**Tethered wheeled crawler for washing steel walls**

**Who and why**
- Contractors wash ships' holds and steel tanks from scaffolding or ropes. They need a remote-controlled crawler that climbs the wall and washes it with a steerable jet.
- Crews work far from a workshop, so wearing parts must be changed on site with hand tools.

**Where it works**
- Wet, thinly painted steel plate, 12 mm or thicker, floor to vertical, in any heading.
- Weld beads up to 3 mm high.
- Wash water and residue everywhere; electronics protected to IP68.

**What it must do**
- Carry 5 kg, hanging hose and tether included, while washing.
- Stay on the wall if a snagged hose pulls 150 N along the wall at its anchor.
- Drive at 15 m/min or more and turn on the spot.
- Aim the jet at least 150° to either side, from 35° down to 80° up, at 50°/s, without striking itself.
- Stop and hold when the stop button is pressed or the tether is cut.
- Keep driving for 15 minutes if surface power fails.

**Given interfaces**
- Water: 200 bar, 15 L/min, G1/4 hose with a 60° cone.
- Supply: 48 V through the tether, 550 W at most.

**Size and mass**
- At most 420 mm long, 250 mm wide and 500 mm high with the jet level, without hose and plugs, to pass manholes.
- 9.8 kg.

**Making it**
- 60 a year, by a small precision machine shop.
- No hard tooling for metal or plastic parts, beyond a simple hand-loaded rubber mould.
- One fitter assembles each unit by hand.

**Design reasoning**

**1. What tries to pull it off the wall**

The jet pushes back with Q√(2ρp) = 0.00025 × √(2 × 1000 × 20,000,000) = 50 N. I expect 11.2 kg of robot (110 N), with its centre of mass about 120 mm off the wall. The payload adds 49 N at the eyes, 90 mm off.

- Slide: 110 + 49 + 50 = 209 N. With a snagged hose it is 110 + 150 + 50 = 310 N.
- Peel at the upper axle, jet level: (110 × 120 + 49 × 90 + 50 × 403) / 180 = 210 N. Aimed 23° toward the wall, the jet raises this to 219 N. The snag makes it 270 N.

**2. Holding on: magnets beside the wheels**

Suction for 840 N at 30 kPa needs 0.028 m², which fits under the hull, but a 3 mm weld lifts the skirt. Electromagnets let go when power fails. I choose four permanent Halbach arrays, 63 × 18 × 22 mm, in fixed shoes beside the wheels, where the gap follows the tyres.

Each should pull 210 N on thick steel: 420 N an axle, 840 N in all. At a wet friction of 0.5 the tyres hold 420 N. Wear faces sit 4.5 mm above the plate, about 4 mm with the tyres pressed in, so welds pass. A 0.6 mm skid of 316 steel takes the scraping.

**3. Both axles driven, by two motors**

Rear-wheel drive fails nose-down. The rear is then the upper axle, with about 420 − 210 = 210 N on the plate, and grips with 105 N against 209. Four motors would double the brakes and drivers. One motor a side drives the rear axle, and a 15 mm 5M belt on two 36-tooth pulleys drives the front.

- Climbing takes 209 × 0.075 / 2 = 7.8 N m a side, about 9 with rolling losses. The snag takes 11.6.
- The 90 W motor and 80:1 gearbox give 0.245 × 80 × 0.78 = 15 N m rated, 32 peak.
- At 42 rpm the 150 mm wheels run at 19.8 m/min.
- A dry spot turn may ask for 17 to 27 N m, so it is a short peak.

Motor, reducer, brake and encoder are 129 mm long, and the hull is only 67.5 mm deep from its middle to a carrier seat. The motors therefore lie lengthwise, in front of hollow-shaft bevel heads on the rear axle. Each head rides on its axle; a torque arm 45 mm away takes 32 / 0.045 = 711 N at peak between rubber buffers. Nothing needs aligning.

**4. Axles as cartridges**

Each stub axle runs in two 6001 bearings, 19 mm apart, in a turned carrier that bolts on from outside. A hard dry turn on a floor puts about 1.5 kN on the outer bearing, against a static rating near 2.4 kN. A twin-lip seal and an O-ring close each opening.

**5. A head high enough to miss its own robot**

A nozzle outside one cheek would stand at least 39 mm off the pan axis, and its recoil would take 50 × 0.039 = 2 N m from the pan drive. I put the lance in a 20 mm slot between two cheeks, so jet, pan and tilt axes meet in one point and recoil asks for no torque.

Tilt runs from −40° to +90°. Looking back at −40°, the jet falls 174 mm before it reaches the rear lid's far corner. The lid is 195.5 mm high, so an axis below 370 mm would wash it. At 403 mm the jet passes 33 mm above. Pan stops at ±170°, which keeps the jet 39 mm aside of the hose's connection. The price of this height is 50 × 403 / 180 = 112 N of peel.

**6. Turning the head**

- Pan: a 10 W gearmotor of 231:1 and a 20/60 gear pair make 693:1, rated 4 N m at 60°/s. The head is nearly balanced about this axis.
- Two 6804 bearings, 54 mm apart, carry the neck. Recoil bends the 18/14 mm neck above them with 50 × 160 / 363 = 22 MPa.
- Tilt: 12:1 and a 25:1 worm make 300:1, rated 3 N m at 60°/s. The worm's lead angle is 4.8°, so friction above 0.084 locks it without a brake.

**7. Water without hoses in the open**

A one-piece G1/4 bulkhead passes through the deck, so the deck's seal there holds no jet pressure. The welds and the banjo joint behind it are inside the dry hull; they are pressure-tested before it closes, and a leak sensor watches its floor. An 8 × 1.5 mm tube of 316 leads to a rotary union under the neck. Its hoop stress is 20 × (16 + 6.25) / (16 − 6.25) = 46 MPa. An 8 × 2 riser climbs inside the neck to a pressure-balanced union at the tilt shaft. The nozzle seals on an O-ring and comes off by hand.

**8. Dry boxes, wet head**

Hull, deck, rear box and lid meet metal to metal on 1.5 mm cord in grooves 1.2 mm deep, a squeeze of 20%. The eyes pass through the tail's wall on bonded seals, with nuts inside. Pedestal and head get wet and drain; their motor, bearings and plugs are chosen for it.

A 600 W converter makes 24 V. The motor rail peaks at 20.6 × 24 = 494 W, leaving 56 W of the supply for losses and logic. A 21.6 V, 3 Ah pack bridges failures. The stop loop opens the motor relay and the wheel drivers' safe-torque input, which also drops the brakes; a cut tether opens the same loop. On the board only the two wheel-driver sockets take the same plug, and their pins match. The deck's two head sockets are alike, so plugs and sockets must be marked in pairs, which the model doesn't show yet: red for the tilt's motor, blue for its encoder. Head leads coil loosely round the neck to allow 340° of pan, then rise inside it.

**9. Processes for sixty a year**

- Hull, deck, shoes, cheeks, head plate, box and lid: milled 6061. Bays are terraced so straight cutters follow the sloping ends.
- Wheels, carriers, shafts and water fittings: turned. Axles are 420 stainless, ground at the seal.
- Pedestal: investment-cast A356 from printed patterns, because the gaps between its bearing tube and tapering walls, 10 mm wide, 76 mm deep and ending 123 mm above its foot, are too slender to mill well. Bores and threads are cut from below in one set-up.
- Skids, magnet covers, tray and deck strips: laser-cut sheet.
- Side panels, cheek covers and battery frame: sintered PA12.
- Tyres: nitrile rubber, pressed in a simple mould and bonded on.
- Bought: motors, drivers, converter, battery, magnets, unions, worm wheel, belts, pulleys, bearings and seals.

**10. Assembly**

1. Fit eyes, tether socket, test valve and leak sensor to the hull; lower in gearmotors, belts and pulleys.
2. Push in the axle cartridges, bolt the torque arms, and press the idlers down to tension the belts.
3. Build neck and pedestal, then the head; join them, plugs first.
4. Load the deck, plug in the head and screw on the pedestal; connect the water line and pressure-test it; screw on the rear box.
5. Connect the leads, whose loops let the deck lift 100 mm, and close eight M4 screws.
6. Add battery, board and lid; test for leaks through the valve.
7. Fit panels, then shoes and wheels on a non-magnetic bench.

Screws get threadlocker; many are too short to rely on preload.

**11. Service on site**

- Nozzle: by hand.
- Skid: two M3 screws.
- Wheel with tyre: six M4 screws.
- Board and battery: four lid screws, then four board screws.

**12. Check against the brief**

- Washing on a wall with 5 kg: 219 N peel and 209 N slide, against 420 N each. With the robot sideways, the rear axle carries (49 × 276 + 110 × 90 + 50 × 10) / 180 = 133 N against 210 of grip. To be tested; thick paint or thin plate lowers the pull.
- 150 N snag: 270 and 310 N against 420 with the robot upright on the wall. The eyes sit in the tail, 90 mm off the plate. Above the deck, 153 mm off, a snag on a diagonal heading would take about 56,300 / √2 × (1/360 + 1/384) = 214 N from the uppermost wheel alone, against its 210; at the tail it takes (56,300 − 150 × 63) / √2 × (1/360 + 1/384) = 178 N. An M6 thread would see about 150 × 22 / 10.7 = 310 MPa if its collar isn't tight, so the eyes are M8, at 150 × 22 / 26.5 = 125 MPa. The diagonal snag and the eye are to be tested. A sideways snag, 276 mm behind the front axle, loads the rear axle with (150 × 276 + 110 × 90) / 180 = 285 N against 210 of grip, so the tail may swing down: missed. Holding it takes 285 / 210 = 1.36 times today's pull; whether the robot holds once it has swung is to be tested.
- 3 mm welds: about 4 mm clear under the skids. **Holding a snag there: missed.** Upper wheels on a weld lift their magnets by up to 3 mm. The arrays' field repeats every 8 × 9 = 72 mm, so about 420 × e^(−3 × 4π / 72) = 249 N is left. With the robot upright that is enough for washing, at 219 N, which is to be tested, but a snag, at 270 N, may peel the robot off. **Washing sideways with the rear wheels on a weld: missed too.** They grip with about 249 × 0.5 = 125 N against 133, so the tail may slip down; that takes 133 / 125 = 1.06 times today's pull. Washing diagonally takes about 37,800 / √2 × (1/360 + 1/384) = 144 N from the uppermost wheel, which keeps 125 N on a weld, so it may lift; that takes 1.15 times. Upright, a snag on a weld takes 270 / 249 = 1.08 times; diagonally it takes 178 / 125 = 1.42. The arrays must grow to at least these 1.42 times, and until their measured pull holds a snag there too, which costs mass and turning torque: beyond 32 / 27 = 1.19 times today's pull the wheels need a lower gear, for which the speed has 19.8 − 15 = 4.8 m/min to give. That ends at 32 / 27 × 19.8 / 15 = 1.56 times; a sideways snag on a weld asks 285 / 125 = 2.28, so for it the eyes must also move toward the robot's middle, or the motors grow. A fall line from above, on its own anchor, must catch the robot if they let go.
- Speed: met, 19.8 m/min against 15. Spot turns: within peak torque with today's magnets; to be tested are motor heating and the belt, which in the hardest turn pulls about 27 / 2 / 0.0286 = 470 N.
- Aim: range met, ±170° and −40° to +90° against ±150° and −35° to +80°, clear of the robot's body. The drives are rated for 60°/s; to be tested with the unions' seals at 200 bar, as are the paths of the loose hose behind the robot and of the fall line, which the jet must not hit.
- Stop and hold: provided for; to be tested, including creep under vibration of the tilt's worm and of the pan, which only its gearing holds.
- 15 minutes on battery: to be tested; the average draw must stay below 64.8 Wh / 0.25 h = 259 W.
- 200 bar and IP68: to be tested on every unit.
- 48 V, 550 W: to be tested; at peak, losses and logic must stay within 56 W.
- Size: met, 384 × 220 × 451 mm against 420 × 250 × 500; the eyes stand out 31 mm at the tail.
- **Mass: missed, about 11.2 kg against 9.8.** Hull and deck with their fittings (2.45 kg) and wheel drives (2.25 kg) are the first places to save. A quarter off both saves only 1.2 of the 1.4 kg, and larger magnets add some back: would the buyer accept a robot above 11 kg?
- Hand-tool service: met for the parts in section 11. Changing the pan union, axle seals or belts means opening the hull; how to do that and test for leaks on site has to be worked out.
- No hard tooling: met; only the tyres need a mould, the simple one allowed.
- 60 a year, each assembled by one fitter: not shown; machining and assembly have to be timed on the first unit.

Trade-offs: there is no release lever, so taking the robot off a floor needs about (420 × 181 + 110 × 90) / 451 = 190 N at the head's top. It then comes free suddenly and can trap hands, so a plywood ramp, not in the model yet, must come with it to drive on and off, rising 1 in 10 to a flat top 30 mm high. Up there about 840 × e^(−30 × 4π / 72) = 4.5 N of pull is left. On a wall the ramp gives no grip, so there the fall line must carry the robot. Full jet is for steel only; elsewhere about 110 × 90 / 437 = 23 N at the nozzle, aimed 23° down, tips it. A dump valve at the pump must therefore cut the jet unless sensors in the shoes find steel. Nothing but screws locates the lid and modules. The worm keeps sharp inside corners.

Open points, none of them in the model that follows yet:
- Missed so far, and holding up its release: grip under a snag, on a weld and from the side, and grip for washing sideways or diagonally on a weld, for which larger arrays have to be measured, and the eyes moved or the motors enlarged; protection from falls and safe lifting off a wall, for which the fall line's point on the robot and the force of a catch have to be worked out; and the jet's cut-off, which needs places for the sensors in the shoes and a sealed way for their leads.
- Due before release too: the buyer's answer on mass, a way to change the pan union, axle seals and belts on site, the marks on the head's plugs and sockets, and the ramp.

design.py (build123d, millimetres) builds the pieces and their assembly, and ends with product, the parts list, where each made piece names the folder of its shop programs. Its other words: bodies: what moves as one, the first standing still; joins: how the copies of a body hold; joints: a tree, each at 0 in the pose drawn; couples: gears, screws, belts and cables; rolls: how it runs on the floor; cables: drawn only; order: each copy with the way it comes from, and how far; show: about six seconds of the product at work; along: threaded on before the wire is fixed; yearly: how many are made in a year; spec: the ratings, loads, sizes and flows of such a product; drives: what moves each axis; tools: tool points with their payload. Part 1 of 4:

FILE: design.py
"""Four-wheeled magnetic crawler with a pan-tilt jet nozzle. The nose points to -x, the left side is -y."""

import math

from build123d import *


# ---------------------------------------------------------------- Main axes
WHEEL_D = 150
WHEELBASE = 180
AXLE_X, AXLE_Z = WHEELBASE / 2, WHEEL_D / 2
PAN_X = -80
TILT_Z = 403
PAN_RANGE = [-170, 170]
TILT_RANGE = [-40, 90]

# ---------------------------------------------------------------- Standard sizes
PITCH = {2.5: 0.45, 3: 0.5, 4: 0.7, 5: 0.8, 6: 1}  # ISO coarse threads
CLEARANCE = {2.5: 2.9, 3: 3.4, 4: 4.5, 5: 5.5, 6: 6.4, 8: 8.4}
CAP_HEAD = {3: (5.5, 2.5), 4: (7, 3), 5: (8.5, 4)}  # ISO 4762: head, key
SUNK_D = 6.8  # countersink for ISO 10642 M3
INSERT_D, INSERT_L = 4, 5  # hole for an M3 heat-set insert
G14, G18 = (13.157, 1.337), (9.728, 0.907)  # pipe threads G1/4 and G1/8: diameter, pitch
BEARINGS = {"6001": (12, 28, 8, 17.1), "6804": (20, 32, 7, 23.8), "6901": (12, 24, 6, 15.8), "688": (8, 16, 5, 10.6)}  # bore, outside, width, inner ring
SHAFT_CLIPS = {8: (7.6, 0.8), 10: (9.6, 1), 12: (11.5, 1), 20: (19, 1.2)}  # DIN 471: groove, thickness
BORE_CLIPS = {28: (29.4, 1.2), 32: (33.7, 1.2)}  # DIN 472: groove, thickness
KEY_DEPTHS = {3: (1.8, 1.4), 4: (2.5, 1.8)}  # DIN 6885: keyway in shaft and hub
CORD, CORD_DEPTH, CORD_WIDTH = 1.5, 1.2, 2.1  # O-ring and its groove
FACE_GROOVE = 2  # width of a milled groove for that cord
SLIDE = 0.03  # taken off a shaft that slides into an H7 bore
BOND = 0.02  # taken off a seat that holds a bearing with retaining compound
LEAD = 0.5  # lead-in chamfer
DOWEL_D, DOWEL_L = 4, 10
HEAD_KEY_L = 10  # keys of pan gear and worm wheel
PRESS = 0.02  # taken off a hole that grips a pin or a bearing

# ---------------------------------------------------------------- Threads
CHEEK_THREAD, CARRIER_THREAD, LEAK_THREAD, SKID_THREAD, STRIP_THREAD = 8.2, 7.2, 5, 5.2, 4.8  # depths
PED_THREAD, TRAY_THREAD, BLOCK_THREAD, BOX_THREAD, NOZZLE_THREAD = 15, 7.5, 8, 10.5, 15
HULL_THREAD, ARM_THREAD, CLIP_THREAD, RESISTOR_THREAD = 8.5, 8.5, 9.5, 6
HOME_THREAD, RISER_THREAD, BANJO_THREAD = (5, 0.5), (8, 1), (12, 1.5)  # diameter, pitch

# ---------------------------------------------------------------- Hull and deck
HULL_X, HULL_Y = 164, 79  # half length and half width; the tail is like the nose
BELLY_Z = 40
BELLY_X = HULL_X - AXLE_Z + BELLY_Z
SEAM_Z = 106  # hull and deck meet metal to metal, at the nose's crease
DECK_Z = 131
NOSE_CHAMFER = 24
WALL = 3
SEAT_Y, PILLAR_L = 67.5, 42  # inner face and length of the pillars that take the carriers
SEAL_INSET = 2  # from the outside to the middle of a face seal
WAIST_Y, WAIST_Z, WAIST_R = 61, 66, 5.2  # notch between the shoes
BAY_R = 8.5  # corners of the milled bays
ARM_X, ARM_Z, ARM_SHELF = 45, 61.5, (127, 28, 42)  # a torque arm's bolt behind the axle, and the shelf for both: front, half width there and at its root
LEAK_AT, LEAK_PAD_Z, FLOOR_Z = (-104, 26), 49.5, BELLY_Z + 2.5
HULL_STEPS = [76, 72.5, WAIST_Z + WALL, 65, ARM_Z, 57.5, 54, LEAK_PAD_Z, 46, FLOOR_Z]  # floors of the terraces inside the sloping ends
IDLER_RIB, IDLER_TRAVEL = (20, 6), 5  # slotted rib for a belt's idler: length, thickness; how far the idler can be pushed further down
SHOE_BOLT_Y, HULL_BOLT_Y = 73.5, 72.5
HULL_SCREWS = [(a * AXLE_X + c * 18, b * HULL_BOLT_Y) for a in (-1, 1) for c in (-1, 1) for b in (-1, 1)]  # sunk in the deck behind the wheels
HULL_SCREW_Z, HEAD_BORE = 124, 7.5
HULL_DOWELS = [(-AXLE_X, SHOE_BOLT_Y), (AXLE_X, -SHOE_BOLT_Y)]
REAR_PORT_Z = 91
REAR_PORTS = {"socket": (-36, 16.2), "test": (36, 8.2)}  # y and hole in the rear wall
DECK_T, DECK_WALL = 3, 4
PAD_X, PAD_Y, PAD_Z = -24, 40, 125.5  # thicker deck under the pedestal
DECK_RIB_Z, INLET_BOSS_Z, STOP_BOSS_Z = 113, 116.5, 120
DECK_STEPS = [109.5, DECK_RIB_Z, INLET_BOSS_Z, STOP_BOSS_Z, 123, PAD_Z, DECK_Z - DECK_T]  # ceilings of the terraces under the chamfers
DECK_RIB = (22.5, 26.5)  # from, to: keeps the deck flat under the front of the box's seal
INLET_X, INLET_NOTCH_D, INLET_NOTCH_Z = HULL_X - NOSE_CHAMFER, 26, 120  # the hose comes down into the tail's chamfer
RESISTOR_AT, RESISTOR_BOSS_D, RESISTOR, RESISTOR_HOLE = (-48, 25), 22, (21, 16, 5), -5.5  # the deck cools the braking resistor
STRIP_L, STRIP_H, STRIP_T = 276, 7, 2
STRIP_SCREWS = [a * AXLE_X + b * 9 for a in (-1, 1) for b in (-1, 1)]  # behind the wheels
EYE_Y, EYE_Z, EYE_REACH, EYE_D, EYE_WIRE, EYE_SEAL_T = 58, 90, 22, 18, 4.5, 1  # low in the tail, so that a snag peels less; the reach is from the wall to the ring's middle
SLOT_X, SLOT_W, SLOT_L = 33.5, 9, 62  # cable way from the box into the hull

# ---------------------------------------------------------------- Magnet shoes
SHOE_X, SHOE_R, SHOE_T = 91, 73, 24
SHOE_SCREWS = [(SHOE_X - 47, 28), (SHOE_X + 47, 41)]  # x and height of the head's seat
SHOE_SLEEVE_Z, SHOE_SLEEVE_L = 45, 8  # the outer screw clamps square on a sleeve, not on the hull's slope
SLOPE_PLAY = 0.3
SHOE_STEP_R, SHOE_STEP = 50, 3  # round recess in the inner face
COVE_R, COVE_H, COVE_START = 8, 5, 8  # blend into the hull's slope, which rounds the corners of the arch under the nose
SOLE_Z, SOLE_KNEE, RAMP = 4.5, 19, 25  # the skid's wear face clears a weld of 3 by 1 with the tyres pressed in; half its flat, and its ramps' angle
SKID_T, SKID_W, SKID_BEND, SKID_RAMP, SKID_SCREW = 0.6, 22, 1, 24.5, 20.5  # the last two are measured up a ramp
# A shoe's array pulls 210 N on thick steel, 5.5 away. On a wall, weight, payload and jet peel the upper axle with 210 N against 420,
# and slide the robot with 209 N against the 420 that wet tyres hold.
MAGNET_L, MAGNET_T, MAGNET_W, MAGNET_PLAY = 63, 18, 22, 0.1
SHOE_SKIN, POCKET_R, SHOE_RIB, HOLLOW_L, HOLLOW_DEPTH = 0.7, 3.2, 2, 82, 20
MAGNET_COVER_T = 1

# ---------------------------------------------------------------- Wheels and axles
WEB_Y, WEB_T = 96, 4  # inner face of the web, in the middle of the tyre
TYRE_W, TREAD, CHEVRONS, GROOVE_W = 28, 2.5, 60, 3.2
RIM_D = 140
WHEEL_HOLE, WHEEL_HOLE_CIRCLE = 35, 87
HUB_CIRCLE, HUB_D, HUB_T, HUB_SPOT = 27, 36, 5, 1
CAP_D, CAP_H, CAP_SPIGOT, HUB_SPOT_D = 17.5, 3, 1, 8
AXLE_D, SEAL_LAND_D = 12, 15
CARRIER_D, CARRIER_FLANGE_D, CARRIER_FLANGE_T, CARRIER_CIRCLE = 35, 54, 4, 44
CARRIER_IN, CARRIER_OUT = -27, 11.5  # along the axle, from the hull's side
AXLE_BEARINGS = [-5, -24]  # inner face of each
AXLE_SEAL = (SEAL_LAND_D, 26, 7)
CARRIER_RING_Z = -6
AXLE_END = {"front": -42.5, "rear": -75}
AXLE_KEY = {"front": 14, "rear": 45}
KEY_START = -25.4
BELT_PITCH, BELT_W, BELT_BACK, BELT_TEETH, PULLEY_TEETH = 5, 15, 1.17, 110, 36  # 5MGT; the back stands that far outside the pitch line
PULLEY_Z, PULLEY_W, PULLEY_WEB, PULLEY_FLANGE_D, PULLEY_RIM_D, PULLEY_HUB_D = -39.5, 19, 4, 60, 48, 20  # its rim reaches over the carrier's nose
IDLER_D, IDLER_W, IDLER_PIN, IDLER_WRAP = 32, 16.5, 10, 19.8  # it turns the belt by that angle on each side
MOTOR_Y, MOTOR_D = 20.5, 40  # wheel gearmotor
GEARHEAD = (62, 36, 52)
MOTOR_STATIONS = [-31, -76, -130, -148, -160]  # ends of bevel head, planetary stage, motor, brake and encoder
ARM_T, ARM_R, BUFFER_BORE, BUFFER_D, BUFFER_FLANGE_D, BUFFER_T, BUFFER_SQUEEZE = 6, 11, 8, 11, 16, 3, 0.3  # the gearmotor rides on its axle; buffers take the torque
ARM_BOLTS = [(AXLE_X + ARM_X, side * MOTOR_Y) for side in (-1, 1)]

# ---------------------------------------------------------------- Pedestal and pan drive, measured from the pan axis at the deck
PED_FRONT, PED_REAR, PED_Y, PED_H = -47, 56, 39, 127
PED_LEAN_FRONT, PED_LEAN_REAR, PED_LEAN_SIDE, PED_TOP_SLOPE = 2.5, 6.5, 3.5, 11
PED_R, PED_WALL, PED_ROOF = 5, 2.5, 4
PED_SCREWS = [(x, y) for x in (PED_FRONT + 6, PED_REAR - 6.3) for y in (6 - PED_Y, PED_Y - 6)]
PED_SLEEVES, SLEEVE_D, SLEEVE_L = [PED_SCREWS[0], PED_SCREWS[3]], 7, 6
PED_POST = 9  # corner posts
TUBE_D, TUBE_Z = 38, 47  # bearing tube
PAN_BEARINGS = [51, 105]  # lower face of each
NECK_SEAL = (18, 28, 7)
NECK_D, NECK_BORE, NECK_GAP_D, NECK_COLLAR_D, PAN_SEAT_D = 18, 14, 21, 23, BEARINGS["6804"][0]
NECK_SLOT = (9, 27.5, 47.5)  # cable exit: width, from, to
PANEL_OUTLINE = [(-38, 31), (42.5, 52), (37, 124), (-34.5, 109)]  # on the pedestal's side
PANEL_TOP = [(-23, 48), (30, 62), (26, 108), (-22, 98)]
PANEL_H, PANEL_R, PANEL_LAP, PANEL_SKIN = 8, 10, 5.5, 4
FOAM_T, FOAM_GAP = 1.5, 1  # foam gasket, free and squeezed
PANEL_TIES, PANEL_TIE_Z = (-24, 24), 84  # screwed from the right side
PAN_MODULE, PAN_GEAR_TEETH, PAN_PINION_TEETH = 0.8, 60, 20
PAN_CENTRES = PAN_MODULE * (PAN_GEAR_TEETH + PAN_PINION_TEETH) / 2
GEAR_Z, GEAR_W, GEAR_HUB_D, GEAR_L = 10, 8, 28, 14
PINION_Z, PINION_HUB_D, PINION_HUB_L, PINION_W = 1, 13.8, 8.5, 9
BACKLASH = 0.08
STOP_R, STOP_PIN_D, STOP_PIN_L, STOP_PIN_SEAT = 20, 3, 14, 7
HOME_Z = GEAR_Z + GEAR_W - STOP_PIN_L - 0.6  # the sensor's face, set by its thread
PAN_MOTOR_D, PAN_MOTOR_L, PAN_MOTOR_PILOT, PAN_MOTOR_CIRCLE, PAN_MOTOR_RING = 32, 80, 12, 21, 27
HEAD_SOCKETS, HEAD_SOCKET_D, HEAD_SOCKET_H, HEAD_PLUG = [(PAN_X + 39, side * 8) for side in (-1, 1)], 7, 4, (6.5, 22)  # the plugs pass through the neck and its grommet

# ---------------------------------------------------------------- Head, measured from the tilt axis: x rearward, y up, z outward
HEAD_X, HEAD_TOP, HEAD_BOTTOM, HEAD_Z = 56, 48, -80, 32
HEAD_CORNER, HEAD_EDGE = 26, 6
SLOT_Z, SLOT_FLOOR, SLOT_R = 10, -59, 3
CHEEK_BAY_X, CHEEK_BAY_TOP, CHEEK_BAY_R, CHEEK_FLOOR = 42, 16, 12, 12.5
CHEEK_BOSS_X, CHEEK_BOSS_Z, CHEEK_R = 17, 18, 4.2
CHEEK_SCREW_X, CHEEK_SCREW_Z, CHEEK_DOWEL_Y = 49, 21, -66
COVER_X, COVER_TOP, COVER_Z, COVER_CORNER, COVER_EDGE, COVER_WALL = 47, 18, 49, 16, 7, 2
COVER_SCREW_X, COVER_SCREW_Z = 39.5, 40.5
PLATE_L, PLATE_W, PLATE_H, PLATE_CORNER, PLATE_EDGE, PLATE_WALL = 126, 108, 25, 16, 4, 3
PLATE_Z = TILT_Z + HEAD_BOTTOM
PLATE_BOSS_D, PLATE_LIP, PLATE_WAY_D, TRAY_T, TRAY_CIRCLE = 36, 2, 15.5, 1.5, 26
DOG_SCREWS, DOG_D = [-17.5, -9.5], 3.5  # below the plate's top
PLATE_DRAINS = [(-30, -22), (-30, 22), (30, 22)]
TILT_HUB_D, TILT_FLAT, TILT_SHAFT_D = 26, 10.5, 12
TILT_ENDS, TILT_SHOULDER = (-26, 36.5), -18.5
TILT_STOP_AT, TILT_STOP_L = (9.45, 13), 30  # the lance meets this pin 2 degrees past upright
WORM_MODULE, WORM_WHEEL_TEETH, WORM_PD, WORM_LEAD = 1, 25, 12, 3.15
WORM_ANGLE = math.degrees(math.atan(WORM_LEAD / (math.pi * WORM_PD)))
WORM_X, WORM_Z, WORM_L = 18.6, 28, 16
WORM_WHEEL_W, WORM_WHEEL_BORE, WORM_WHEEL_HORN = 12, 10, 1.4  # beside the throat the teeth stand higher
WORM_BEARINGS = [-21, -34]  # lower face of each
WORM_END, TANG_W, TANG_DEPTH = -41, 3, 4.5
BLOCK_L, BLOCK_W, BLOCK_TOP, BLOCK_BOTTOM = 37, 20, 11, -39
BLOCK_ROOM_R, BLOCK_WALL, BLOCK_ROOF = 14.4, 1.2, 2  # round the wheel; the room is packed with grease
BLOCK_SCREW_X, BLOCK_SCREW_Y, BLOCK_SCREW_SINK, MOTOR_SCREW_X = 13, -21, 2, 14.5
BLOCK_DOWELS, BLOCK_DOWEL_D = [(32.5, -12), (-3.5, -19.5)], 3  # they set the worm's distance from the wheel
TILT_MOTOR_D, TILT_MOTOR_L, TILT_FLANGE_T = 22, 57, 3
ENCODER_D, ENCODER_T, ENCODER_PILOT = 16, 4, 13

# ---------------------------------------------------------------- Water path
PIPE_D, PIPE_BORE, PIPE_BEND, SOCKET = 8, 5, 16, 4
INLET_D, INLET_L, INLET_STUB, INLET_SEAL_T = 21, 14, 28.5, 2
JOGGLE_X, JOGGLE_ANGLE = 56, 20  # the supply pipe passes over the gearheads, then drops between the motors
BANJO_Z, BANJO_D, BANJO_W, BANJO_NECK, BANJO_SEAL_T = 93, 20, 12, 16, 1.5
UNION_HOLE, UNION_TOP, ROTOR_D, ROTOR_TOP = 22, 135, 12, 145  # the pan union hangs on the riser and floats in the deck on an O-ring
RISER_Z, RISER_BORE, RISER_KNEE_Z, RISER_ANGLE = 137, 4, 325, 60
TILT_UNION_D, TILT_UNION_Z, TILT_PORT_Z, TILT_PORT_Y, TILT_PORT_DEPTH = 26, (21, 43), 33, -32, 12  # in the head's measures
CLIP_Y, CLIP_H, CLIP_W, CLIP_REACH, CLIP_LEGS, CLIP_BOSS_D = -41, 6.3, 12, 12.5, 1.8, 12  # P-clip that holds the riser
LANCE_D, LANCE_START, LANCE_END, LANCE_THREAD = 14, TILT_FLAT + 1, 69, 10  # M10 x 1
LANCE_FLATS = (12, HEAD_X + 2, LANCE_END - 2)  # spanner flats in front of the cheeks: across, from, to
SPIGOT_D, SPIGOT_L, SPIGOT_RING, LANCE_TIP_BORE = 12, 5, 2.5, 4.5  # the nozzle seals on an O-ring, so it goes on and off by hand
NOZZLE_L, NOZZLE_D, NOZZLE_TIP_D, NOZZLE_EXIT = 40, 17, 10.5, 5.5
ORIFICE_D, ORIFICE_L, ORIFICE_PLAY = 1.3, 5, 0.3  # the water seats it; the nozzle stops on the lance's shoulder

# ---------------------------------------------------------------- Rear box, measured from its middle at the deck
BOX_X, BOX_L, BOX_W, BOX_H, BOX_R, BOX_WALL = 71, 92, 130, 56.5, 2, 3
BOX_SCREWS = [(a * 40, b * 59) for a in (-1, 1) for b in (-1, 1)]
BOX_GUSSET = 13.5
LID_T, LID_SKIN, LID_RIM = 8, 2, 4.5
LID_TOP = DECK_Z + BOX_H + LID_T
LID_FITTINGS = {"button": (-11, 48, 12), "charger": (33, 8, 11), "lamp": (8, 6, 8), "aerial": (-7, -21, 6)}  # x, y, thread
BATTERY = (68, 113, 24)  # six 18650 cells side by side in a holder, under their protection board
PAD_T, PAD_GAP, FRAME_T = 2, 1.5, 2  # foam, free and squeezed; the plate over it
POSTS, POST_D, POST_SCREW_L = [(a * 38, b * 46) for a in (-1, 1) for b in (-1, 1)], 7, 35
BOARD_L, BOARD_W, BOARD_T, BOARD_R, BOARD_NOTCH = 84, 102, 1.6, 4, (12, 66)
POST_H = POST_SCREW_L - BOARD_T - DECK_T
BOARD_Z = DECK_Z + POST_H
PLUG_SERIES = {  # length a way, length of the ends, width, mated height
    "Micro-Fit": (1.5, 3.6, 7.4, 15), "EH": (2.5, 2.5, 3.8, 8.1), "PH": (2, 1.9, 4.5, 8), "ZH": (1.5, 1.5, 3.5, 5.6), "PicoBlade": (1.25, 1.75, 3.2, 5.2)}
PLUGS = {  # on the board: x, y, ways, series; only sockets with the same pin-out take the same plug
    "supply": (26, -41, 6, "Micro-Fit"), "left wheels": (-13, -40, 8, "Micro-Fit"), "right wheels": (-13, 33, 8, "Micro-Fit"),
    "tether": (-14, -19.5, 5, "PH"), "pan": (-14, -13, 6, "PH"), "home": (-15, -5, 3, "PH"), "leak": (-15, 3, 2, "PicoBlade"),
    "tilt motor": (-15, 11, 2, "PH"), "tilt encoder": (-15, 19, 4, "PH"), "resistor": (-15, 25, 2, "EH"), "lamp": (2, -5, 2, "ZH")}
AERIAL_SOCKET = (25, 42)
MODULE_X, MODULE_L, DRIVER_Y, DRIVER, CONVERTER = 76, 58, 37.5, (32, 17), (37, 15)  # under the deck: width, height
MODULE_SCREWS = [(MODULE_X + a * 20, y) for y in (-DRIVER_Y, 0, DRIVER_Y) for a in (-1, 1)]

UP, DOWN = (Align.CENTER, Align.CENTER, Align.MIN), (Align.CENTER, Align.CENTER, Align.MAX)
FROM_BELOW = (180, 0, 0)


# ================================================================ Features and sketches that several pieces use
def tan(degrees):
    return math.tan(math.radians(degrees))


def polar(radius, degrees):
    return radius * math.cos(math.radians(degrees)), radius * math.sin(math.radians(degrees))


def circle_of(diameter, count, start=0, centre=(0, 0)):
    return [(centre[0] + x, centre[1] + y) for x, y in (polar(diameter / 2, start + 360 * k / count) for k in range(count))]


def from_above(points, z):
    return Locations(*[(x, y, z) for x, y in points])


def from_below(points, z):
    return Locations(*[Location((x, y, z), FROM_BELOW) for x, y in points])


def drilled(d, depth, lead=0):
    """A hole down from each current location, with a lead-in chamfer."""
    Cylinder(d / 2, depth, align=DOWN, mode=Mode.SUBTRACT)
    if lead:
        Cone(d / 2, d / 2 + lead, lead, align=DOWN, mode=Mode.SUBTRACT)


def core_depth(d, depth):
    """How deep the tap drill goes under a thread of that depth."""
    return round(depth + 1.5 * PITCH[d] + 0.15, 1)


def tapped(d, depth):
    """A blind thread down from each current location."""
    drilled(d, depth)
    drilled(d - PITCH[d], core_depth(d, depth))


def shaft(start, *steps, way=-1):
    """(diameter, z) along a turned face. A step is its diameter and where it ends, then the chamfers at its start and end."""
    points = []
    for d, end, first, last in ((*step, 0, 0)[:4] for step in steps):
        points += [(d + 2 * way * first, start), (d, start + first)] if first else [(d, start)]
        points += [(d, end - last), (d + 2 * way * last, end)] if last else [(d, end)]
        start = end
    return [p for p, before in zip(points, [None] + points) if p != before]


def bore(start, *steps):
    return shaft(start, *steps, way=1)


def ring_groove(d, middle, land_d):
    """Steps for an O-ring groove of diameter d, and the land before it."""
    return (land_d, middle - CORD_WIDTH / 2), (d, middle + CORD_WIDTH / 2)


def half_section(outside, inside=None):
    inside = inside or [(0, outside[0][1]), (0, outside[-1][1])]
    with BuildSketch(Plane.XZ) as section:
        Polygon(*[(d / 2, z) for d, z in outside + inside[::-1]], align=None)
    return section.sketch


def rounded(points, radius):
    """A polygon with all corners rounded, or each by its third number."""
    with BuildSketch() as outline:
        Polygon(*[p[:2] for p in points], align=None)
        for r in {p[2] if len(p) > 2 else radius for p in points} - {0}:
            corners = [Vector(p[:2]) for p in points if (p[2] if len(p) > 2 else radius) == r]
            fillet([v for v in outline.vertices() if any((Vector(v) - c).length < 1e-6 for c in corners)], r)
    return outline.sketch if outline.face().normal_at().Z > 0 else Sketch([-outline.face()])


def across_x(points):
    """Corners that run toward +x on the +y side, and their mirror image: a closed outline."""
    return [(p[0], -p[1], *p[2:]) for p in points] + points[::-1]


def both_ends(points):
    """Corners of the +x half, and their mirror image before them."""
    return [(-p[0], *p[1:]) for p in points[::-1]] + points


def arch(half_width, bottom, top, radius):
    """A rectangle with two round shoulders."""
    return rounded([(-half_width, bottom, 0), (half_width, bottom, 0), (half_width, top), (-half_width, top)], radius)


def gear_outline(module, teeth, helix=0, addendum=1):
    """Involute teeth of 20 degrees, one of them centred on +x."""
    pitch_r = module * teeth / 2 / math.cos(math.radians(helix))
    pressure = math.atan(tan(20) / math.cos(math.radians(helix)))
    base_r, tip_r, root_r = pitch_r * math.cos(pressure), pitch_r + addendum * module, pitch_r - 1.25 * module
    involute = lambda angle: math.tan(angle) - angle
    half = lambda r: math.degrees(math.pi / 2 / teeth - BACKLASH / 2 / pitch_r + involute(pressure) - involute(math.acos(min(base_r / r, 1))))
    radii = [root_r + (tip_r - root_r) * k / 5 for k in range(6)]
    with BuildSketch() as outline:
        with BuildLine():
            for middle in (360 * k / teeth for k in range(teeth)):
                rising = Spline(*[polar(r, middle - half(r)) for r in radii])
                falling = Spline(*[polar(r, middle + half(r)) for r in radii[::-1]])
                Line(rising @ 1, falling @ 0)
                Line(falling @ 1, polar(root_r, middle + 360 / teeth - half(root_r)))
        make_face()
    return outline.sketch


def hub_keyway(bore_d, width, length):
    """A keyway toward +x, right through a hub that stands on z = 0."""
    Box(bore_d / 2 + KEY_DEPTHS[width][1], width, length, align=(Align.MIN, Align.CENTER, Align.MIN), mode=Mode.SUBTRACT)


def key_seat(shaft_d, width, middle):
    """The floor of a keyway on the +x side of a shaft along z."""
    return Plane((shaft_d / 2 - KEY_DEPTHS[width][0], 0, middle), x_dir=(0, 0, 1), z_dir=(1, 0, 0))


def slot_sketch(length, width):
    with BuildSketch() as slot:
        SlotOverall(length, width)
    return slot.sketch


def seal_groove(line):
    """The band that a cutter sweeps along a closed line."""
    with BuildSketch() as groove:
        offset(line, FACE_GROOVE / 2)
        add(offset(line, -FACE_GROOVE / 2, mode=Mode.PRIVATE), mode=Mode.SUBTRACT)
    return groove.sketch


def side_plane(y):
    """x and height, at that y; its normal points to -y."""
    return Plane.XZ.offset(-y)


# ================================================================ Hull and deck
def hull_side():
    return rounded(both_ends([(BELLY_X, BELLY_Z), (HULL_X, AXLE_Z), (HULL_X, SEAM_Z)]), 0)


def rim_corners(inset, reach=HULL_X):
    """A quarter of the hull's seal, which passes inboard of the screws, or of a wall that far inside it."""
    y, half, flank = HULL_Y - SEAL_INSET - inset, PILLAR_L / 2 + inset * tan(22.5), HULL_Y - WALL - SEAT_Y
    return [(AXLE_X - half - flank, y), (AXLE_X - half, y - flank), (AXLE_X + half, y - flank), (AXLE_X + half + flank, y), (min(reach, HULL_X - SEAL_INSET - inset), y)]


def hull_seal_line():
    return rounded(across_x(both_ends(rim_corners(0))), BAY_R)


def hull_bay(floor):
    """The inside of the hull above one terrace, less the shelf for the torque arms and the leak sensor's pad."""
    reach, flank, (front, half, root) = BELLY_X - BELLY_Z + floor - 3.2, SEAT_Y - WAIST_Y + WALL, ARM_SHELF
    if floor >= WAIST_Z + WALL:
        side = rim_corners(WALL - SEAL_INSET, reach)
    else:
        side = [(SHOE_SCREWS[0][0] - flank, WAIST_Y - WALL), (SHOE_SCREWS[0][0], SEAT_Y), (reach, SEAT_Y)]
    with BuildSketch() as bay:
        add(rounded(across_x(both_ends(side) + ([(reach, root), (front, half)] if floor < ARM_Z else [])), BAY_R))
        if floor < LEAK_PAD_Z:
            with Locations(LEAK_AT):
                Circle(4.5, mode=Mode.SUBTRACT)
    return bay.sketch


PULLEY_R, IDLER_R = PULLEY_TEETH * BELT_PITCH / (2 * math.pi), IDLER_D / 2 + BELT_BACK  # to the pitch line
IDLER_SPAN = (AXLE_X - polar(PULLEY_R + IDLER_R, IDLER_WRAP)[1]) / math.cos(math.radians(IDLER_WRAP))
IDLER_Z = AXLE_Z + polar(PULLEY_R + IDLER_R, IDLER_WRAP)[0] - polar(IDLER_SPAN, IDLER_WRAP)[1]
RIB_Y = WAIST_Y - WALL  # inner face of an idler's rib
IDLER_SLOT_Z = round(IDLER_Z - 3 - IDLER_TRAVEL)


def idler_ribs():
    with BuildSketch() as ribs:
        with Locations(*[(0, side * (RIB_Y + IDLER_RIB[1] / 2)) for side in (-1, 1)]):
            Rectangle(*IDLER_RIB)
    return ribs.sketch


def waist_outline():
    """The notch whose ends carry on the round of the shoes."""
    with BuildSketch() as notch:
        with Locations((0, WAIST_Z)):
            Rectangle(SHOE_X, WAIST_Z - BELLY_Z + 12, align=(Align.CENTER, Align.MAX))
        with Locations((-SHOE_X, AXLE_Z), (SHOE_X, AXLE_Z)):
            Circle(SHOE_R, mode=Mode.SUBTRACT)
        fillet(notch.vertices().group_by(Axis.Y)[-1], WAIST_R)
    return notch.sketch


def axle_place(x, side):
    """On the hull's side at an axle, z outward and x rearward."""
    return Location((x, side * HULL_Y, AXLE_Z), (-90 * side, 0, 0))


AXLES = [axle_place(x, side) for side in (-1, 1) for x in (-AXLE_X, AXLE_X)]  # left front, left rear, right front, right rear
EYES = [Location((HULL_X, side * EYE_Y, EYE_Z), (0, 90, 0)) for side in (-1, 1)]  # left, right; z rearward
CARRIER_SCREWS = circle_of(CARRIER_CIRCLE, 4, 45)
SHOE_SCREW_L, SHOE_MOUTH = 20, SHOE_SLEEVE_Z + SHOE_SLEEVE_L - BELLY_Z
SHOE_THREADS = [([(a * x, b * SHOE_BOLT_Y) for a in (-1, 1) for b in (-1, 1)], seat + SHOE_SCREW_L + 1.2 - BELLY_Z) for x, seat in SHOE_SCREWS]


def make_hull():
    with BuildPart() as hull:
        extrude(side_plane(0) * hull_side(), HULL_Y, both=True)
        for floor in HULL_STEPS:
            extrude(Plane.XY.offset(floor) * hull_bay(floor), SEAM_Z - floor, mode=Mode.SUBTRACT)
        extrude(Plane.XY.offset(WAIST_Z + WALL) * idler_ribs(), SEAM_Z - WAIST_Z - WALL)
        with Locations((0, 0, IDLER_SLOT_Z)):
            Box(CLEARANCE[6], 2 * SEAT_Y, SEAM_Z, align=UP, mode=Mode.SUBTRACT)
        for side in (-1, 1):
            extrude(side_plane(side * WAIST_Y) * waist_outline(), HULL_Y - WAIST_Y, dir=(0, side, 0), mode=Mode.SUBTRACT)
        with Locations(*AXLES):
            drilled(CARRIER_D, HULL_Y - SEAT_Y, lead=0.8)
            with Locations(*CARRIER_SCREWS):
                tapped(4, CARRIER_THREAD)
        with from_above(HULL_SCREWS, SEAM_Z):
            tapped(4, HULL_THREAD)
        for points, depth in SHOE_THREADS:
            with from_below(points, BELLY_Z):
                tapped(4, depth)
        with from_below(SHOE_THREADS[1][0], BELLY_Z):
            drilled(SLEEVE_D, SHOE_MOUTH)
        with from_above(ARM_BOLTS, ARM_Z):
            tapped(5, ARM_THREAD)
        with from_above([LEAK_AT], LEAK_PAD_Z):
            tapped(3, LEAK_THREAD)
        with from_above(HULL_DOWELS, SEAM_Z):
            drilled(DOWEL_D - PRESS, DOWEL_L / 2, lead=0.3)
        for y, d in REAR_PORTS.values():
            with Locations(Location((HULL_X, y, REAR_PORT_Z), (0, 90, 0))):
                drilled(d, WALL)
        with Locations(*EYES):
            drilled(CLEARANCE[8], WALL)
    return hull.part


def deck_side():
    return rounded(both_ends([(HULL_X, SEAM_Z), (HULL_X, DECK_Z - NOSE_CHAMFER), (HULL_X - NOSE_CHAMFER, DECK_Z)]), 0)


def deck_bay(ceiling):
    """The inside of the deck under one terrace, less the rib, the pedestal's pad and the bosses for inlet, stop pin and resistor."""
    reach = HULL_X - NOSE_CHAMFER + DECK_Z - ceiling - 3.5
    rear = rim_corners(DECK_WALL - SEAL_INSET, reach)
    front, inlet = both_ends(rear)[:len(rear)], INLET_NOTCH_D / 2 + WALL
    if ceiling <= DECK_RIB_Z:
        return rounded(across_x(front + rear), BAY_R)
    side = rear[0][1]
    rear = rear + ([(reach, inlet), (INLET_X - inlet, inlet, 6.5)] if ceiling > INLET_BOSS_Z else [])
    pad = [(PAD_X, PAD_Y), (-reach, PAD_Y)] if ceiling > PAD_Z else []
    with BuildSketch() as bay:
        add(rounded(across_x(pad + front + [(DECK_RIB[0], side)]), BAY_R))
        add(rounded(across_x([(DECK_RIB[1], side)] + rear), BAY_R))
        if STOP_BOSS_Z < ceiling <= PAD_Z:
            for centre, d in ((STOP_AT, 3 * STOP_PIN_D), (RESISTOR_AT, RESISTOR_BOSS_D)):
                with Locations(centre):
                    Circle(d / 2, mode=Mode.SUBTRACT)
    return bay.sketch


def cable_slot(grow=0):
    return Location((SLOT_X, 0), 90) * slot_sketch(SLOT_L + 2 * grow, SLOT_W + 2 * grow)


def box_seal_line():
    """Under the box's wall and outboard of its screws, whose heads are in the dry hull."""
    with BuildSketch() as line:
        with Locations((BOX_X, 0)):
            RectangleRounded(BOX_L - BOX_WALL, BOX_W - BOX_WALL, 3 * CORD)
    return line.sketch


PAN_MOTOR_AT = (PAN_X - PAN_CENTRES, 0)
PAN_MOTOR_SCREWS = circle_of(PAN_MOTOR_CIRCLE, 4, 45, PAN_MOTOR_AT)
INLET_HOLE, RESISTOR_SCREW = 14, (RESISTOR_AT[0] + RESISTOR_HOLE, RESISTOR_AT[1])
HOME_AT, STOP_AT = (PAN_X, -STOP_R), (PAN_X, STOP_R)
DECK_HOLES = [  # through holes: diameter, places
    (PAN_MOTOR_PILOT, [PAN_MOTOR_AT]), (HEAD_SOCKET_D + 0.2, HEAD_SOCKETS),
    (CLEARANCE[5], [(PAN_X + x, y) for x, y in PED_SCREWS]),
    (CLEARANCE[4], [(BOX_X + x, y) for x, y in BOX_SCREWS]),
    (CLEARANCE[3], MODULE_SCREWS + PAN_MOTOR_SCREWS)]
DECK_POSTS = [(BOX_X + x, y) for x, y in POSTS]
DECK_SLEEVES = [(PAN_X + x, y) for x, y in PED_SLEEVES]
MOTOR_RING_GROOVE = (PAN_MOTOR_RING + CORD - CORD_WIDTH, PAN_MOTOR_RING + CORD + CORD_WIDTH)


def make_deck():
    with BuildPart() as deck:
        extrude(side_plane(0) * deck_side(), HULL_Y, both=True)
        for ceiling in DECK_STEPS:
            extrude(Plane.XY.offset(SEAM_Z) * deck_bay(ceiling), ceiling - SEAM_Z, dir=(0, 0, 1), mode=Mode.SUBTRACT)
        for line, z in ((hull_seal_line(), SEAM_Z), (box_seal_line(), DECK_Z)):
            extrude(Plane.XY.offset(z) * seal_groove(line), CORD_DEPTH, both=True, mode=Mode.SUBTRACT)
        with from_above([(0, side * HULL_Y) for side in (-1, 1)], DECK_Z):  # rebates for the strips
            Box(2 * HULL_X, 2 * STRIP_T, STRIP_H, align=DOWN, mode=Mode.SUBTRACT)
        with Locations(*[Location((x, side * (HULL_Y - STRIP_T), DECK_Z - STRIP_H / 2), (-90 * side, 0, 0)) for x in STRIP_SCREWS for side in (-1, 1)]):
            tapped(2.5, STRIP_THREAD)
        with from_above(HULL_SCREWS, DECK_Z):
            drilled(HEAD_BORE, DECK_Z - HULL_SCREW_Z)
            drilled(CLEARANCE[4], DECK_Z - SEAM_Z)
        with from_above(DECK_POSTS, DECK_Z):
            drilled(3, DECK_T)
        with from_below(HULL_DOWELS, SEAM_Z):
            drilled(DOWEL_D + 0.05, DOWEL_L / 2 + 1, lead=0.3)
        for d, points in DECK_HOLES:
            with from_above(points, DECK_Z):
                drilled(d, DECK_Z - PAD_Z)
        with from_above(MODULE_SCREWS + PAN_MOTOR_SCREWS, DECK_Z):
            Cone(0, SUNK_D / 2, SUNK_D / 2, align=DOWN, mode=Mode.SUBTRACT)
        with from_above([HOME_AT], DECK_Z):
            drilled(HOME_THREAD[0], DECK_Z - PAD_Z)
        with from_below([(PAN_X, 0)], PAD_Z):
            drilled(UNION_HOLE, DECK_Z - PAD_Z, lead=0.8)
        with from_above([(INLET_X, 0)], DECK_Z):
            drilled(INLET_NOTCH_D, DECK_Z - INLET_NOTCH_Z)
            drilled(INLET_HOLE, DECK_Z - INLET_BOSS_Z)
        with from_below([RESISTOR_SCREW], STOP_BOSS_Z):
            tapped(3, RESISTOR_THREAD)
        with from_above(DECK_SLEEVES, DECK_Z):
            drilled(SLEEVE_D, SLEEVE_L / 2)
        with from_above([STOP_AT], DECK_Z):
            drilled(STOP_PIN_D - PRESS, STOP_PIN_SEAT)
        with BuildSketch(Plane.XY.offset(PAD_Z)):
            with Locations(PAN_MOTOR_AT):
                Circle(MOTOR_RING_GROOVE[1] / 2)
                Circle(MOTOR_RING_GROOVE[0] / 2, mode=Mode.SUBTRACT)
        extrude(amount=CORD_DEPTH, mode=Mode.SUBTRACT)
        loft([Plane.XY.offset(DECK_Z - depth) * cable_slot(grow) for depth, grow in ((0, LEAD), (LEAD, 0), (DECK_T - LEAD, 0), (DECK_T, LEAD))], ruled=True, mode=Mode.SUBTRACT)
    return deck.part


def strip_outline():
    with BuildSketch() as strip:
        RectangleRounded(STRIP_L, STRIP_H, 1)
        with Locations(*[(x, 0) for x in STRIP_SCREWS]):
            Circle(CLEARANCE[2.5] / 2, mode=Mode.SUBTRACT)
    return strip.sketch


def make_deck_strip():
    with BuildPart() as strip:
        extrude(strip_outline(), STRIP_T)
    return strip.part


# ================================================================ Magnet shoes: x outward from the hull's middle, y the height, z toward the wheel
def sole_corners(rise, length, top):
    """The skid's wear face and ramps, moved in by the rise, and cut off at a length and a height."""
    knee, floor = SOLE_KNEE - rise * tan(RAMP / 2), SOLE_Z + rise
    return [(SHOE_X + x, y) for x, y in both_ends([(knee, floor), (length / 2, floor + (length / 2 - knee) * tan(RAMP)), (length / 2, top)])]


def shoe_outline():
    with BuildSketch() as shoe:
        with Locations((SHOE_X, AXLE_Z)):
            Circle(SHOE_R)
        Polygon((0, 0), (2 * HULL_X, 0), (2 * HULL_X, AXLE_Z - 1), (HULL_X - 1 + SLOPE_PLAY, AXLE_Z - 1),
                (BELLY_X + SLOPE_PLAY, BELLY_Z), (0, BELLY_Z), align=None, mode=Mode.INTERSECT)
        add(rounded(sole_corners(SKID_T, 2 * SHOE_R + 2, WHEEL_D), 2 * SKID_BEND), mode=Mode.INTERSECT)
        with Locations(Vector(BELLY_X, BELLY_Z) + Vector(polar(BAY_R - 0.5, 112.5))):  # relief for the hull's edge
            Circle(BAY_R, mode=Mode.SUBTRACT)
    return shoe.sketch


POCKET_RISE = SKID_T + SHOE_SKIN
POCKET_TOP = SOLE_Z + POCKET_RISE + MAGNET_T + 2 * MAGNET_PLAY


def magnet_pocket(play=0):
    return rounded(sole_corners(POCKET_RISE + play, MAGNET_L + 2 * (MAGNET_PLAY - play), POCKET_TOP - play), POCKET_R)


def shoe_hollow():
    with BuildSketch() as hollow:
        with Locations((SHOE_X, BELLY_Z - SHOE_RIB)):
            RectangleRounded(HOLLOW_L - 2 * SHOE_RIB, BELLY_Z - POCKET_TOP - 2 * SHOE_RIB, POCKET_R, align=(Align.CENTER, Align.MAX))
    return hollow.sketch


def cover_seat(play=0):
    return rounded(sole_corners(POCKET_RISE + play, HOLLOW_L - 2 * play, BELLY_Z - SHOE_RIB - play), POCKET_R)


def on_ramp(side, along, rise=0):
    """A place on a ramp of the skid, from the middle of its wear face with z up; it looks out of the shoe."""
    return Location((side * SOLE_KNEE, 0, 0), (0, -side * RAMP, 0)) * Location((side * along, 0, rise), FROM_BELOW)


SKID = Location((SHOE_X, SOLE_Z, -SHOE_T / 2), (-90, 0, 0))
SKID_HOLES = [SKID * on_ramp(side, SKID_SCREW, SKID_T) for side in (-1, 1)]


def shoe_step():
    with BuildSketch() as step:
        with Locations((SHOE_X, AXLE_Z)):
            Circle(SHOE_STEP_R)
    return step.sketch


COVE = Location((BELLY_X + SLOPE_PLAY, BELLY_Z), 45) * Location((COVE_START, 0))  # x runs up the hull's slope


def cove_foot():
    with BuildSketch() as foot:
        with Locations(COVE):
            Rectangle(SHOE_R, COVE_R, align=(Align.MIN, Align.MAX))
        add(shoe_outline(), mode=Mode.INTERSECT)
    return foot.sketch


def make_shoe_a():
    """For the left rear and the right front wheel."""
    with BuildPart() as shoe:
        extrude(shoe_outline(), -SHOE_T)
        extrude(Plane.XY.offset(-SHOE_T) * cove_foot(), COVE_H, dir=(0, 0, -1))
        with Locations(COVE * Location((0, -COVE_R, -SHOE_T - COVE_R), (0, 90, 0))):
            Cylinder(COVE_R, SHOE_R, align=UP, mode=Mode.SUBTRACT)
        for pocket, depth in ((cover_seat(), MAGNET_COVER_T), (magnet_pocket(), MAGNET_COVER_T + MAGNET_W), (shoe_hollow(), HOLLOW_DEPTH)):
            extrude(pocket, depth, dir=(0, 0, -1), mode=Mode.SUBTRACT)
        extrude(Plane.XY.offset(-SHOE_T) * shoe_step(), SHOE_STEP, mode=Mode.SUBTRACT)
        for x, seat in SHOE_SCREWS:
            with Locations(Location((x, 0, SHOE_BOLT_Y - HULL_Y), (90, 0, 0))):
                drilled(HEAD_BORE, seat)
                drilled(CLEARANCE[4], AXLE_Z)
        with Locations(Location((SHOE_SCREWS[1][0], AXLE_Z, SHOE_BOLT_Y - HULL_Y), (-90, 0, 0))):
            drilled(SLEEVE_D, AXLE_Z - SHOE_SLEEVE_Z)
        with Locations(*SKID_HOLES):
            tapped(3, SKID_THREAD)
    return shoe.part


def make_shoe_b():
    """For the left front and the right rear wheel."""
    with BuildPart() as shoe:
        add(mirror(make_shoe_a(), Plane.YZ, mode=Mode.PRIVATE))
    return shoe.part


def make_skid():
    """A wear strip of non-magnetic steel that is changed with two screws."""
    tip, heel = ((end.X, end.Z, 0) for end in (on_ramp(1, SKID_RAMP, rise).position for rise in (0, SKID_T)))
    outside, inside = [(SOLE_KNEE, 0, SKID_BEND + SKID_T), tip], [(SOLE_KNEE - SKID_T * tan(RAMP / 2), SKID_T), heel]
    with BuildPart() as skid:
        extrude(Plane.XZ * rounded(both_ends(outside) + both_ends(inside)[::-1], SKID_BEND), SKID_W / 2, both=True)
        with Locations(*[on_ramp(side, SKID_SCREW) for side in (-1, 1)]):
            drilled(CLEARANCE[3], SKID_T)
    return skid.part


def make_magnet():
    """Bought as one bonded and magnetised array; its outline fits the pocket only with the strong side down."""
    with BuildPart() as magnet:
        extrude(Location((-SHOE_X, -AXLE_Z)) * magnet_pocket(MAGNET_PLAY), MAGNET_W, dir=(0, 0, 1))
    return magnet.part


def magnet_cover_outline():
    return Location((-SHOE_X, -AXLE_Z)) * cover_seat(play=0.2)


def make_magnet_cover():
    with BuildPart() as cover:
        extrude(magnet_cover_outline(), MAGNET_COVER_T, dir=(0, 0, 1))
    return cover.part


# ================================================================ Wheels, axles and carriers: z outward
WHEEL_OUT = shaft(-TYRE_W / 2, (RIM_D, TYRE_W / 2, LEAD, LEAD))
WHEEL_IN = (bore(-TYRE_W / 2, (RIM_D - 4, -2, LEAD)) + [(RIM_D - 8, 0)] + bore(0, (AXLE_D, WEB_T, LEAD))
            + [(RIM_D - 14, WEB_T), (RIM_D - 10, WEB_T + 2), (RIM_D - 9, TYRE_W / 2 - 3)] + bore(TYRE_W / 2 - 3, (RIM_D - 7, TYRE_W / 2, 0, LEAD)))
WHEEL_HOLES = circle_of(WHEEL_HOLE_CIRCLE, 6)
HUB_SCREWS = circle_of(HUB_CIRCLE, 6, 30)


def make_wheel():
    with BuildPart() as wheel:
        revolve(half_section(WHEEL_OUT, WHEEL_IN), Axis.Z)
        with from_above(WHEEL_HOLES, WEB_T):
            drilled(WHEEL_HOLE, WEB_T, lead=0.3)
        with from_above(HUB_SCREWS, WEB_T):
            drilled(HUB_SPOT_D, HUB_SPOT)
            drilled(CLEARANCE[4], WEB_T)
    return wheel.part


def make_tyre():
    reach, sweep_back = TYRE_W / 2 + 1, 7.5
    chevron = [(sweep_back, 0), (-sweep_back, reach), (-sweep_back - GROOVE_W, reach), (sweep_back - GROOVE_W, 0), (-sweep_back - GROOVE_W, -reach), (-sweep_back, -reach)]
    with BuildPart() as tyre:
        Cylinder(WHEEL_D / 2, TYRE_W)
        with BuildSketch(Plane.YZ.offset(WHEEL_D / 2 - TREAD - 0.3)) as groove:
            Polygon(*[(y + GROOVE_W / 2, z) for y, z in chevron], align=None)
        cutter = extrude(amount=2 * TREAD, dir=(1, 0, 0), mode=Mode.PRIVATE)
        with PolarLocations(0, CHEVRONS):
            add(cutter, mode=Mode.SUBTRACT)
        Cylinder(RIM_D / 2 + 0.05, TYRE_W, mode=Mode.SUBTRACT)
    return tyre.part


CAP_OUT = shaft(-CAP_SPIGOT, (AXLE_D - 0.05, 0, 0.3), (CAP_D, CAP_H, 0, 0.8))  # bonded into the wheel, and comes off with it


def make_hub_cap():
    with BuildPart() as cap:
        revolve(half_section(CAP_OUT), Axis.Z)
    return cap.part


HUB_Z = WEB_Y - HULL_Y
AXLE_TIP = HUB_Z + WEB_T - CAP_SPIGOT - 0.2
AXLE_CLIP_Z = AXLE_BEARINGS[1]


def axle_outside(end):
    groove, clip = SHAFT_CLIPS[AXLE_D]
    inner_clip = [(AXLE_D - SLIDE, PULLEY_Z - clip - 0.1, LEAD), (groove, PULLEY_Z)] if end == "front" else [(AXLE_D - SLIDE, PULLEY_Z, LEAD)]
    return shaft(AXLE_END[end], *inner_clip, (AXLE_D - SLIDE, AXLE_CLIP_Z - clip - 0.1), (groove, AXLE_CLIP_Z), (AXLE_D, AXLE_BEARINGS[0] + 8),
                 (SEAL_LAND_D, HUB_Z - HUB_T, 0.8), (HUB_D, HUB_Z, LEAD, LEAD), (AXLE_D - SLIDE, AXLE_TIP, 0, LEAD))


def axle_key_seat(end):
    return key_seat(AXLE_D, 4, KEY_START - AXLE_KEY[end] / 2)


def make_axle(end):
    with BuildPart() as axle:
        revolve(half_section(axle_outside(end)), Axis.Z)
        with from_above(HUB_SCREWS, HUB_Z):
            drilled(4, HUB_T)
        extrude(axle_key_seat(end) * slot_sketch(AXLE_KEY[end], 4), 4, mode=Mode.SUBTRACT)
    return axle.part


def make_front_axle():
    return make_axle("front")


def make_rear_axle():
    return make_axle("rear")


CARRIER_OUTSIDE = shaft(CARRIER_IN, (CARRIER_D - 0.5, SEAT_Y - HULL_Y - 1, LEAD), *ring_groove(CARRIER_D - 2 * CORD_DEPTH, CARRIER_RING_Z, CARRIER_D - SLIDE),
                        (CARRIER_D - SLIDE, 0), (CARRIER_FLANGE_D, CARRIER_FLANGE_T, 0, LEAD), (32, CARRIER_OUT, 0, LEAD))
CARRIER_WEB = (23, CARRIER_OUT - AXLE_SEAL[2] - 0.2)  # between bearing and seal: bore, outer face
CARRIER_INSIDE = bore(CARRIER_IN, (28, AXLE_CLIP_Z - 1.3, LEAD), (BORE_CLIPS[28][0], AXLE_CLIP_Z), (28, AXLE_BEARINGS[0] + 8), CARRIER_WEB, (AXLE_SEAL[1], CARRIER_OUT, 0, 0.8))

def make_carrier():
    with BuildPart() as carrier:
        revolve(half_section(CARRIER_OUTSIDE, CARRIER_INSIDE), Axis.Z)
        with from_above(CARRIER_SCREWS, CARRIER_FLANGE_T):
            drilled(CLEARANCE[4], CARRIER_FLANGE_T)
    return carrier.part


AXLE_SPACER_L = AXLE_BEARINGS[0] - AXLE_BEARINGS[1] - 8
OUTER_SPACER = shaft(0, (27.9, AXLE_SPACER_L, 0.3, 0.3)), bore(0, (25, AXLE_SPACER_L))
INNER_SPACER = shaft(0, (15.9, AXLE_SPACER_L, 0.3, 0.3)), bore(0, (AXLE_D + 0.2, AXLE_SPACER_L))


def make_outer_spacer():
    with BuildPart() as spacer:
        revolve(half_section(*OUTER_SPACER), Axis.Z)
    return spacer.part


def make_inner_spacer():
    with BuildPart() as spacer:
        revolve(half_section(*INNER_SPACER), Axis.Z)
    return spacer.part


# ================================================================ Pedestal and pan drive
def pedestal_walls(z, inset=0):
    """Front, rear and side of the tapered pedestal at a height."""
    return PED_FRONT + z * tan(PED_LEAN_FRONT) + inset, PED_REAR - z * tan(PED_LEAN_REAR) - inset, PED_Y - z * tan(PED_LEAN_SIDE) - inset


def pedestal_top(depth=0):
    return Plane(Location((0, 0, PED_H - depth), (0, -PED_TOP_SLOPE, 0)))


def pedestal_body(below=0):
    with BuildPart() as body:
        for z in (-below, PED_H + 15):
            front, rear, side = pedestal_walls(z)
            with BuildSketch(Plane.XY.offset(z)):
                with Locations(((front + rear) / 2, 0)):
                    Rectangle(rear - front, 2 * side)
        loft(ruled=True)
        fillet([e for e in body.edges() if abs((e % 0).Z) > 0.9], PED_R)
        split(bisect_by=pedestal_top(), keep=Keep.BOTTOM)
        fillet(body.faces().sort_by(Axis.Z)[-1].edges(), 1.5)
    return body.part


def room_section(z):
    """Inside the walls, with a tapering post in each corner."""
    (front, rear, side), post = pedestal_walls(z, PED_WALL), PED_POST - z * tan(PED_LEAN_FRONT)
    corners = [(front, side - post), (front + post, side - post, 0.4 * post), (front + post, side), (rear - post, side), (rear - post, side - post, 0.4 * post), (rear, side - post)]
    return Plane.XY.offset(z) * rounded(across_x(corners), 1)


def pedestal_room(below=0):
    with BuildPart() as room:
        loft([room_section(-below), room_section(PED_H + 15)], ruled=True)
        split(bisect_by=pedestal_top(PED_ROOF), keep=Keep.BOTTOM)
        with Locations((0, 0, TUBE_Z)):
            Cylinder(TUBE_D / 2, PED_H, align=UP, mode=Mode.SUBTRACT)
        fillet(room.faces().sort_by(Axis.Z)[-1].edges(), 0.8)
    return room.part


PANEL_PLACE = Location((0, -PED_Y, 0), (90 - PED_LEAN_SIDE, 0, 0))  # on the left face: x rearward, y up, z outward
WINDOW_DEPTH = 4


def panel_outline(inset=0):
    with BuildSketch() as outline:
        add(rounded(PANEL_OUTLINE, PANEL_R))
        if inset:
            offset(amount=-inset)
    return outline.sketch


def pedestal_window(reach=1):
    """What the left window takes out of the wall."""
    with BuildPart() as window:
        extrude(Location((0, WINDOW_DEPTH, 0)) * PANEL_PLACE * panel_outline(PANEL_LAP), WINDOW_DEPTH + reach, dir=(0, -1, 0))
    return window.part


NECK_SEAL_Z = PAN_BEARINGS[1] + 8
PED_BORE = bore(TUBE_Z, (32, PAN_BEARINGS[0] - 1.3, LEAD), (BORE_CLIPS[32][0], PAN_BEARINGS[0]), (32, PAN_BEARINGS[1] + 7),
                (NECK_SEAL[1], NECK_SEAL_Z + NECK_SEAL[2]), (NECK_GAP_D, PED_H + 10))
PED_DRAIN = (6, 2)


def make_pedestal():
    with BuildPart() as pedestal:
        add(pedestal_body())
        add(pedestal_room(below=1), mode=Mode.SUBTRACT)
        window = pedestal_window()
        add([window, mirror(window, Plane.XZ, mode=Mode.PRIVATE)], mode=Mode.SUBTRACT)
        revolve(half_section(PED_BORE), Axis.Z, mode=Mode.SUBTRACT)
        with from_below(PED_SCREWS, 0):
            tapped(5, PED_THREAD)
        with from_below(PED_SLEEVES, 0):
            drilled(SLEEVE_D, SLEEVE_L / 2 + 0.5)
        with Locations((PED_REAR, 0, 0)):  # drain
            Box(4 * PED_WALL, *PED_DRAIN, align=UP, mode=Mode.SUBTRACT)
    return pedestal.part


def side_panel():
    """The left panel, in the pedestal's measures, without the holes for its screws."""
    with BuildPart() as panel:
        loft([panel_outline(), Plane.XY.offset(2) * panel_outline(0.3), Plane.XY.offset(PANEL_H) * rounded(PANEL_TOP, 5)], ruled=True)
        fillet(panel.faces().sort_by(Axis.Z)[-1].edges(), 4)
        extrude(panel_outline(1.2), FOAM_GAP, mode=Mode.SUBTRACT)  # gasket seat
        extrude(Plane.XY.offset(FOAM_GAP) * panel_outline(PANEL_LAP + 0.4), -FOAM_GAP - 2.5)  # spigot
        extrude(Plane.XY.offset(1) * panel_outline(PANEL_LAP + 2), -4, mode=Mode.SUBTRACT)
        extrude(rounded(PANEL_TOP, 5), PANEL_H - PANEL_SKIN, mode=Mode.SUBTRACT)
    with BuildPart() as placed:
        add(PANEL_PLACE * panel.part)
        with BuildSketch(side_plane(0)):
            with Locations(*[(x, PANEL_TIE_Z) for x in PANEL_TIES]):
                Circle(4.5)
        extrude(amount=PED_Y - PANEL_TIE_Z * tan(PED_LEAN_SIDE) + PANEL_H - PANEL_SKIN + 0.4)
    return placed.part


def make_left_panel():
    with BuildPart() as panel:
        add(side_panel())
        with Locations(*[Location((x, 0, PANEL_TIE_Z), (-90, 0, 0)) for x in PANEL_TIES]):
            drilled(INSERT_D, INSERT_L + 2)
    return panel.part


def make_right_panel():
    with BuildPart() as panel:
        add(mirror(side_panel(), Plane.XZ, mode=Mode.PRIVATE))
        with Locations(*[Location((x, 5, PANEL_TIE_Z), (90, 0, 0)) for x in PANEL_TIES]):
            drilled(6.2, 2 * PED_Y)
            Cylinder(CLEARANCE[3] / 2, 10, mode=Mode.SUBTRACT)
    return panel.part


def panel_gasket_outline():
    with BuildSketch() as gasket:
        add(panel_outline(1.6))
        add(panel_outline(PANEL_LAP - 0.2), mode=Mode.SUBTRACT)
    return gasket.sketch


def make_panel_gasket():
    with BuildPart() as gasket:
        extrude(panel_gasket_outline(), FOAM_T)
    return gasket.part


NECK_TOP = PLATE_Z - PLATE_LIP - DECK_Z
NECK_END = GEAR_Z - 3
NECK_OUT = shaft(NECK_END, (PAN_SEAT_D - SLIDE, GEAR_Z - 1.3, 0.3), (SHAFT_CLIPS[20][0], GEAR_Z), (PAN_SEAT_D - SLIDE, GEAR_Z + GEAR_L),
                 (SHAFT_CLIPS[20][0], GEAR_Z + GEAR_L + 1.3), (PAN_SEAT_D - SLIDE, PAN_BEARINGS[0] - 1), (PAN_SEAT_D - BOND, PAN_BEARINGS[0] + 7),
                 (NECK_COLLAR_D, PAN_BEARINGS[1]), (PAN_SEAT_D - BOND, PAN_BEARINGS[1] + 7, 0, LEAD), (NECK_D - SLIDE, NECK_TOP, 0, 0.8))
NECK_IN = bore(NECK_END, (NECK_BORE, NECK_TOP, LEAD, LEAD))
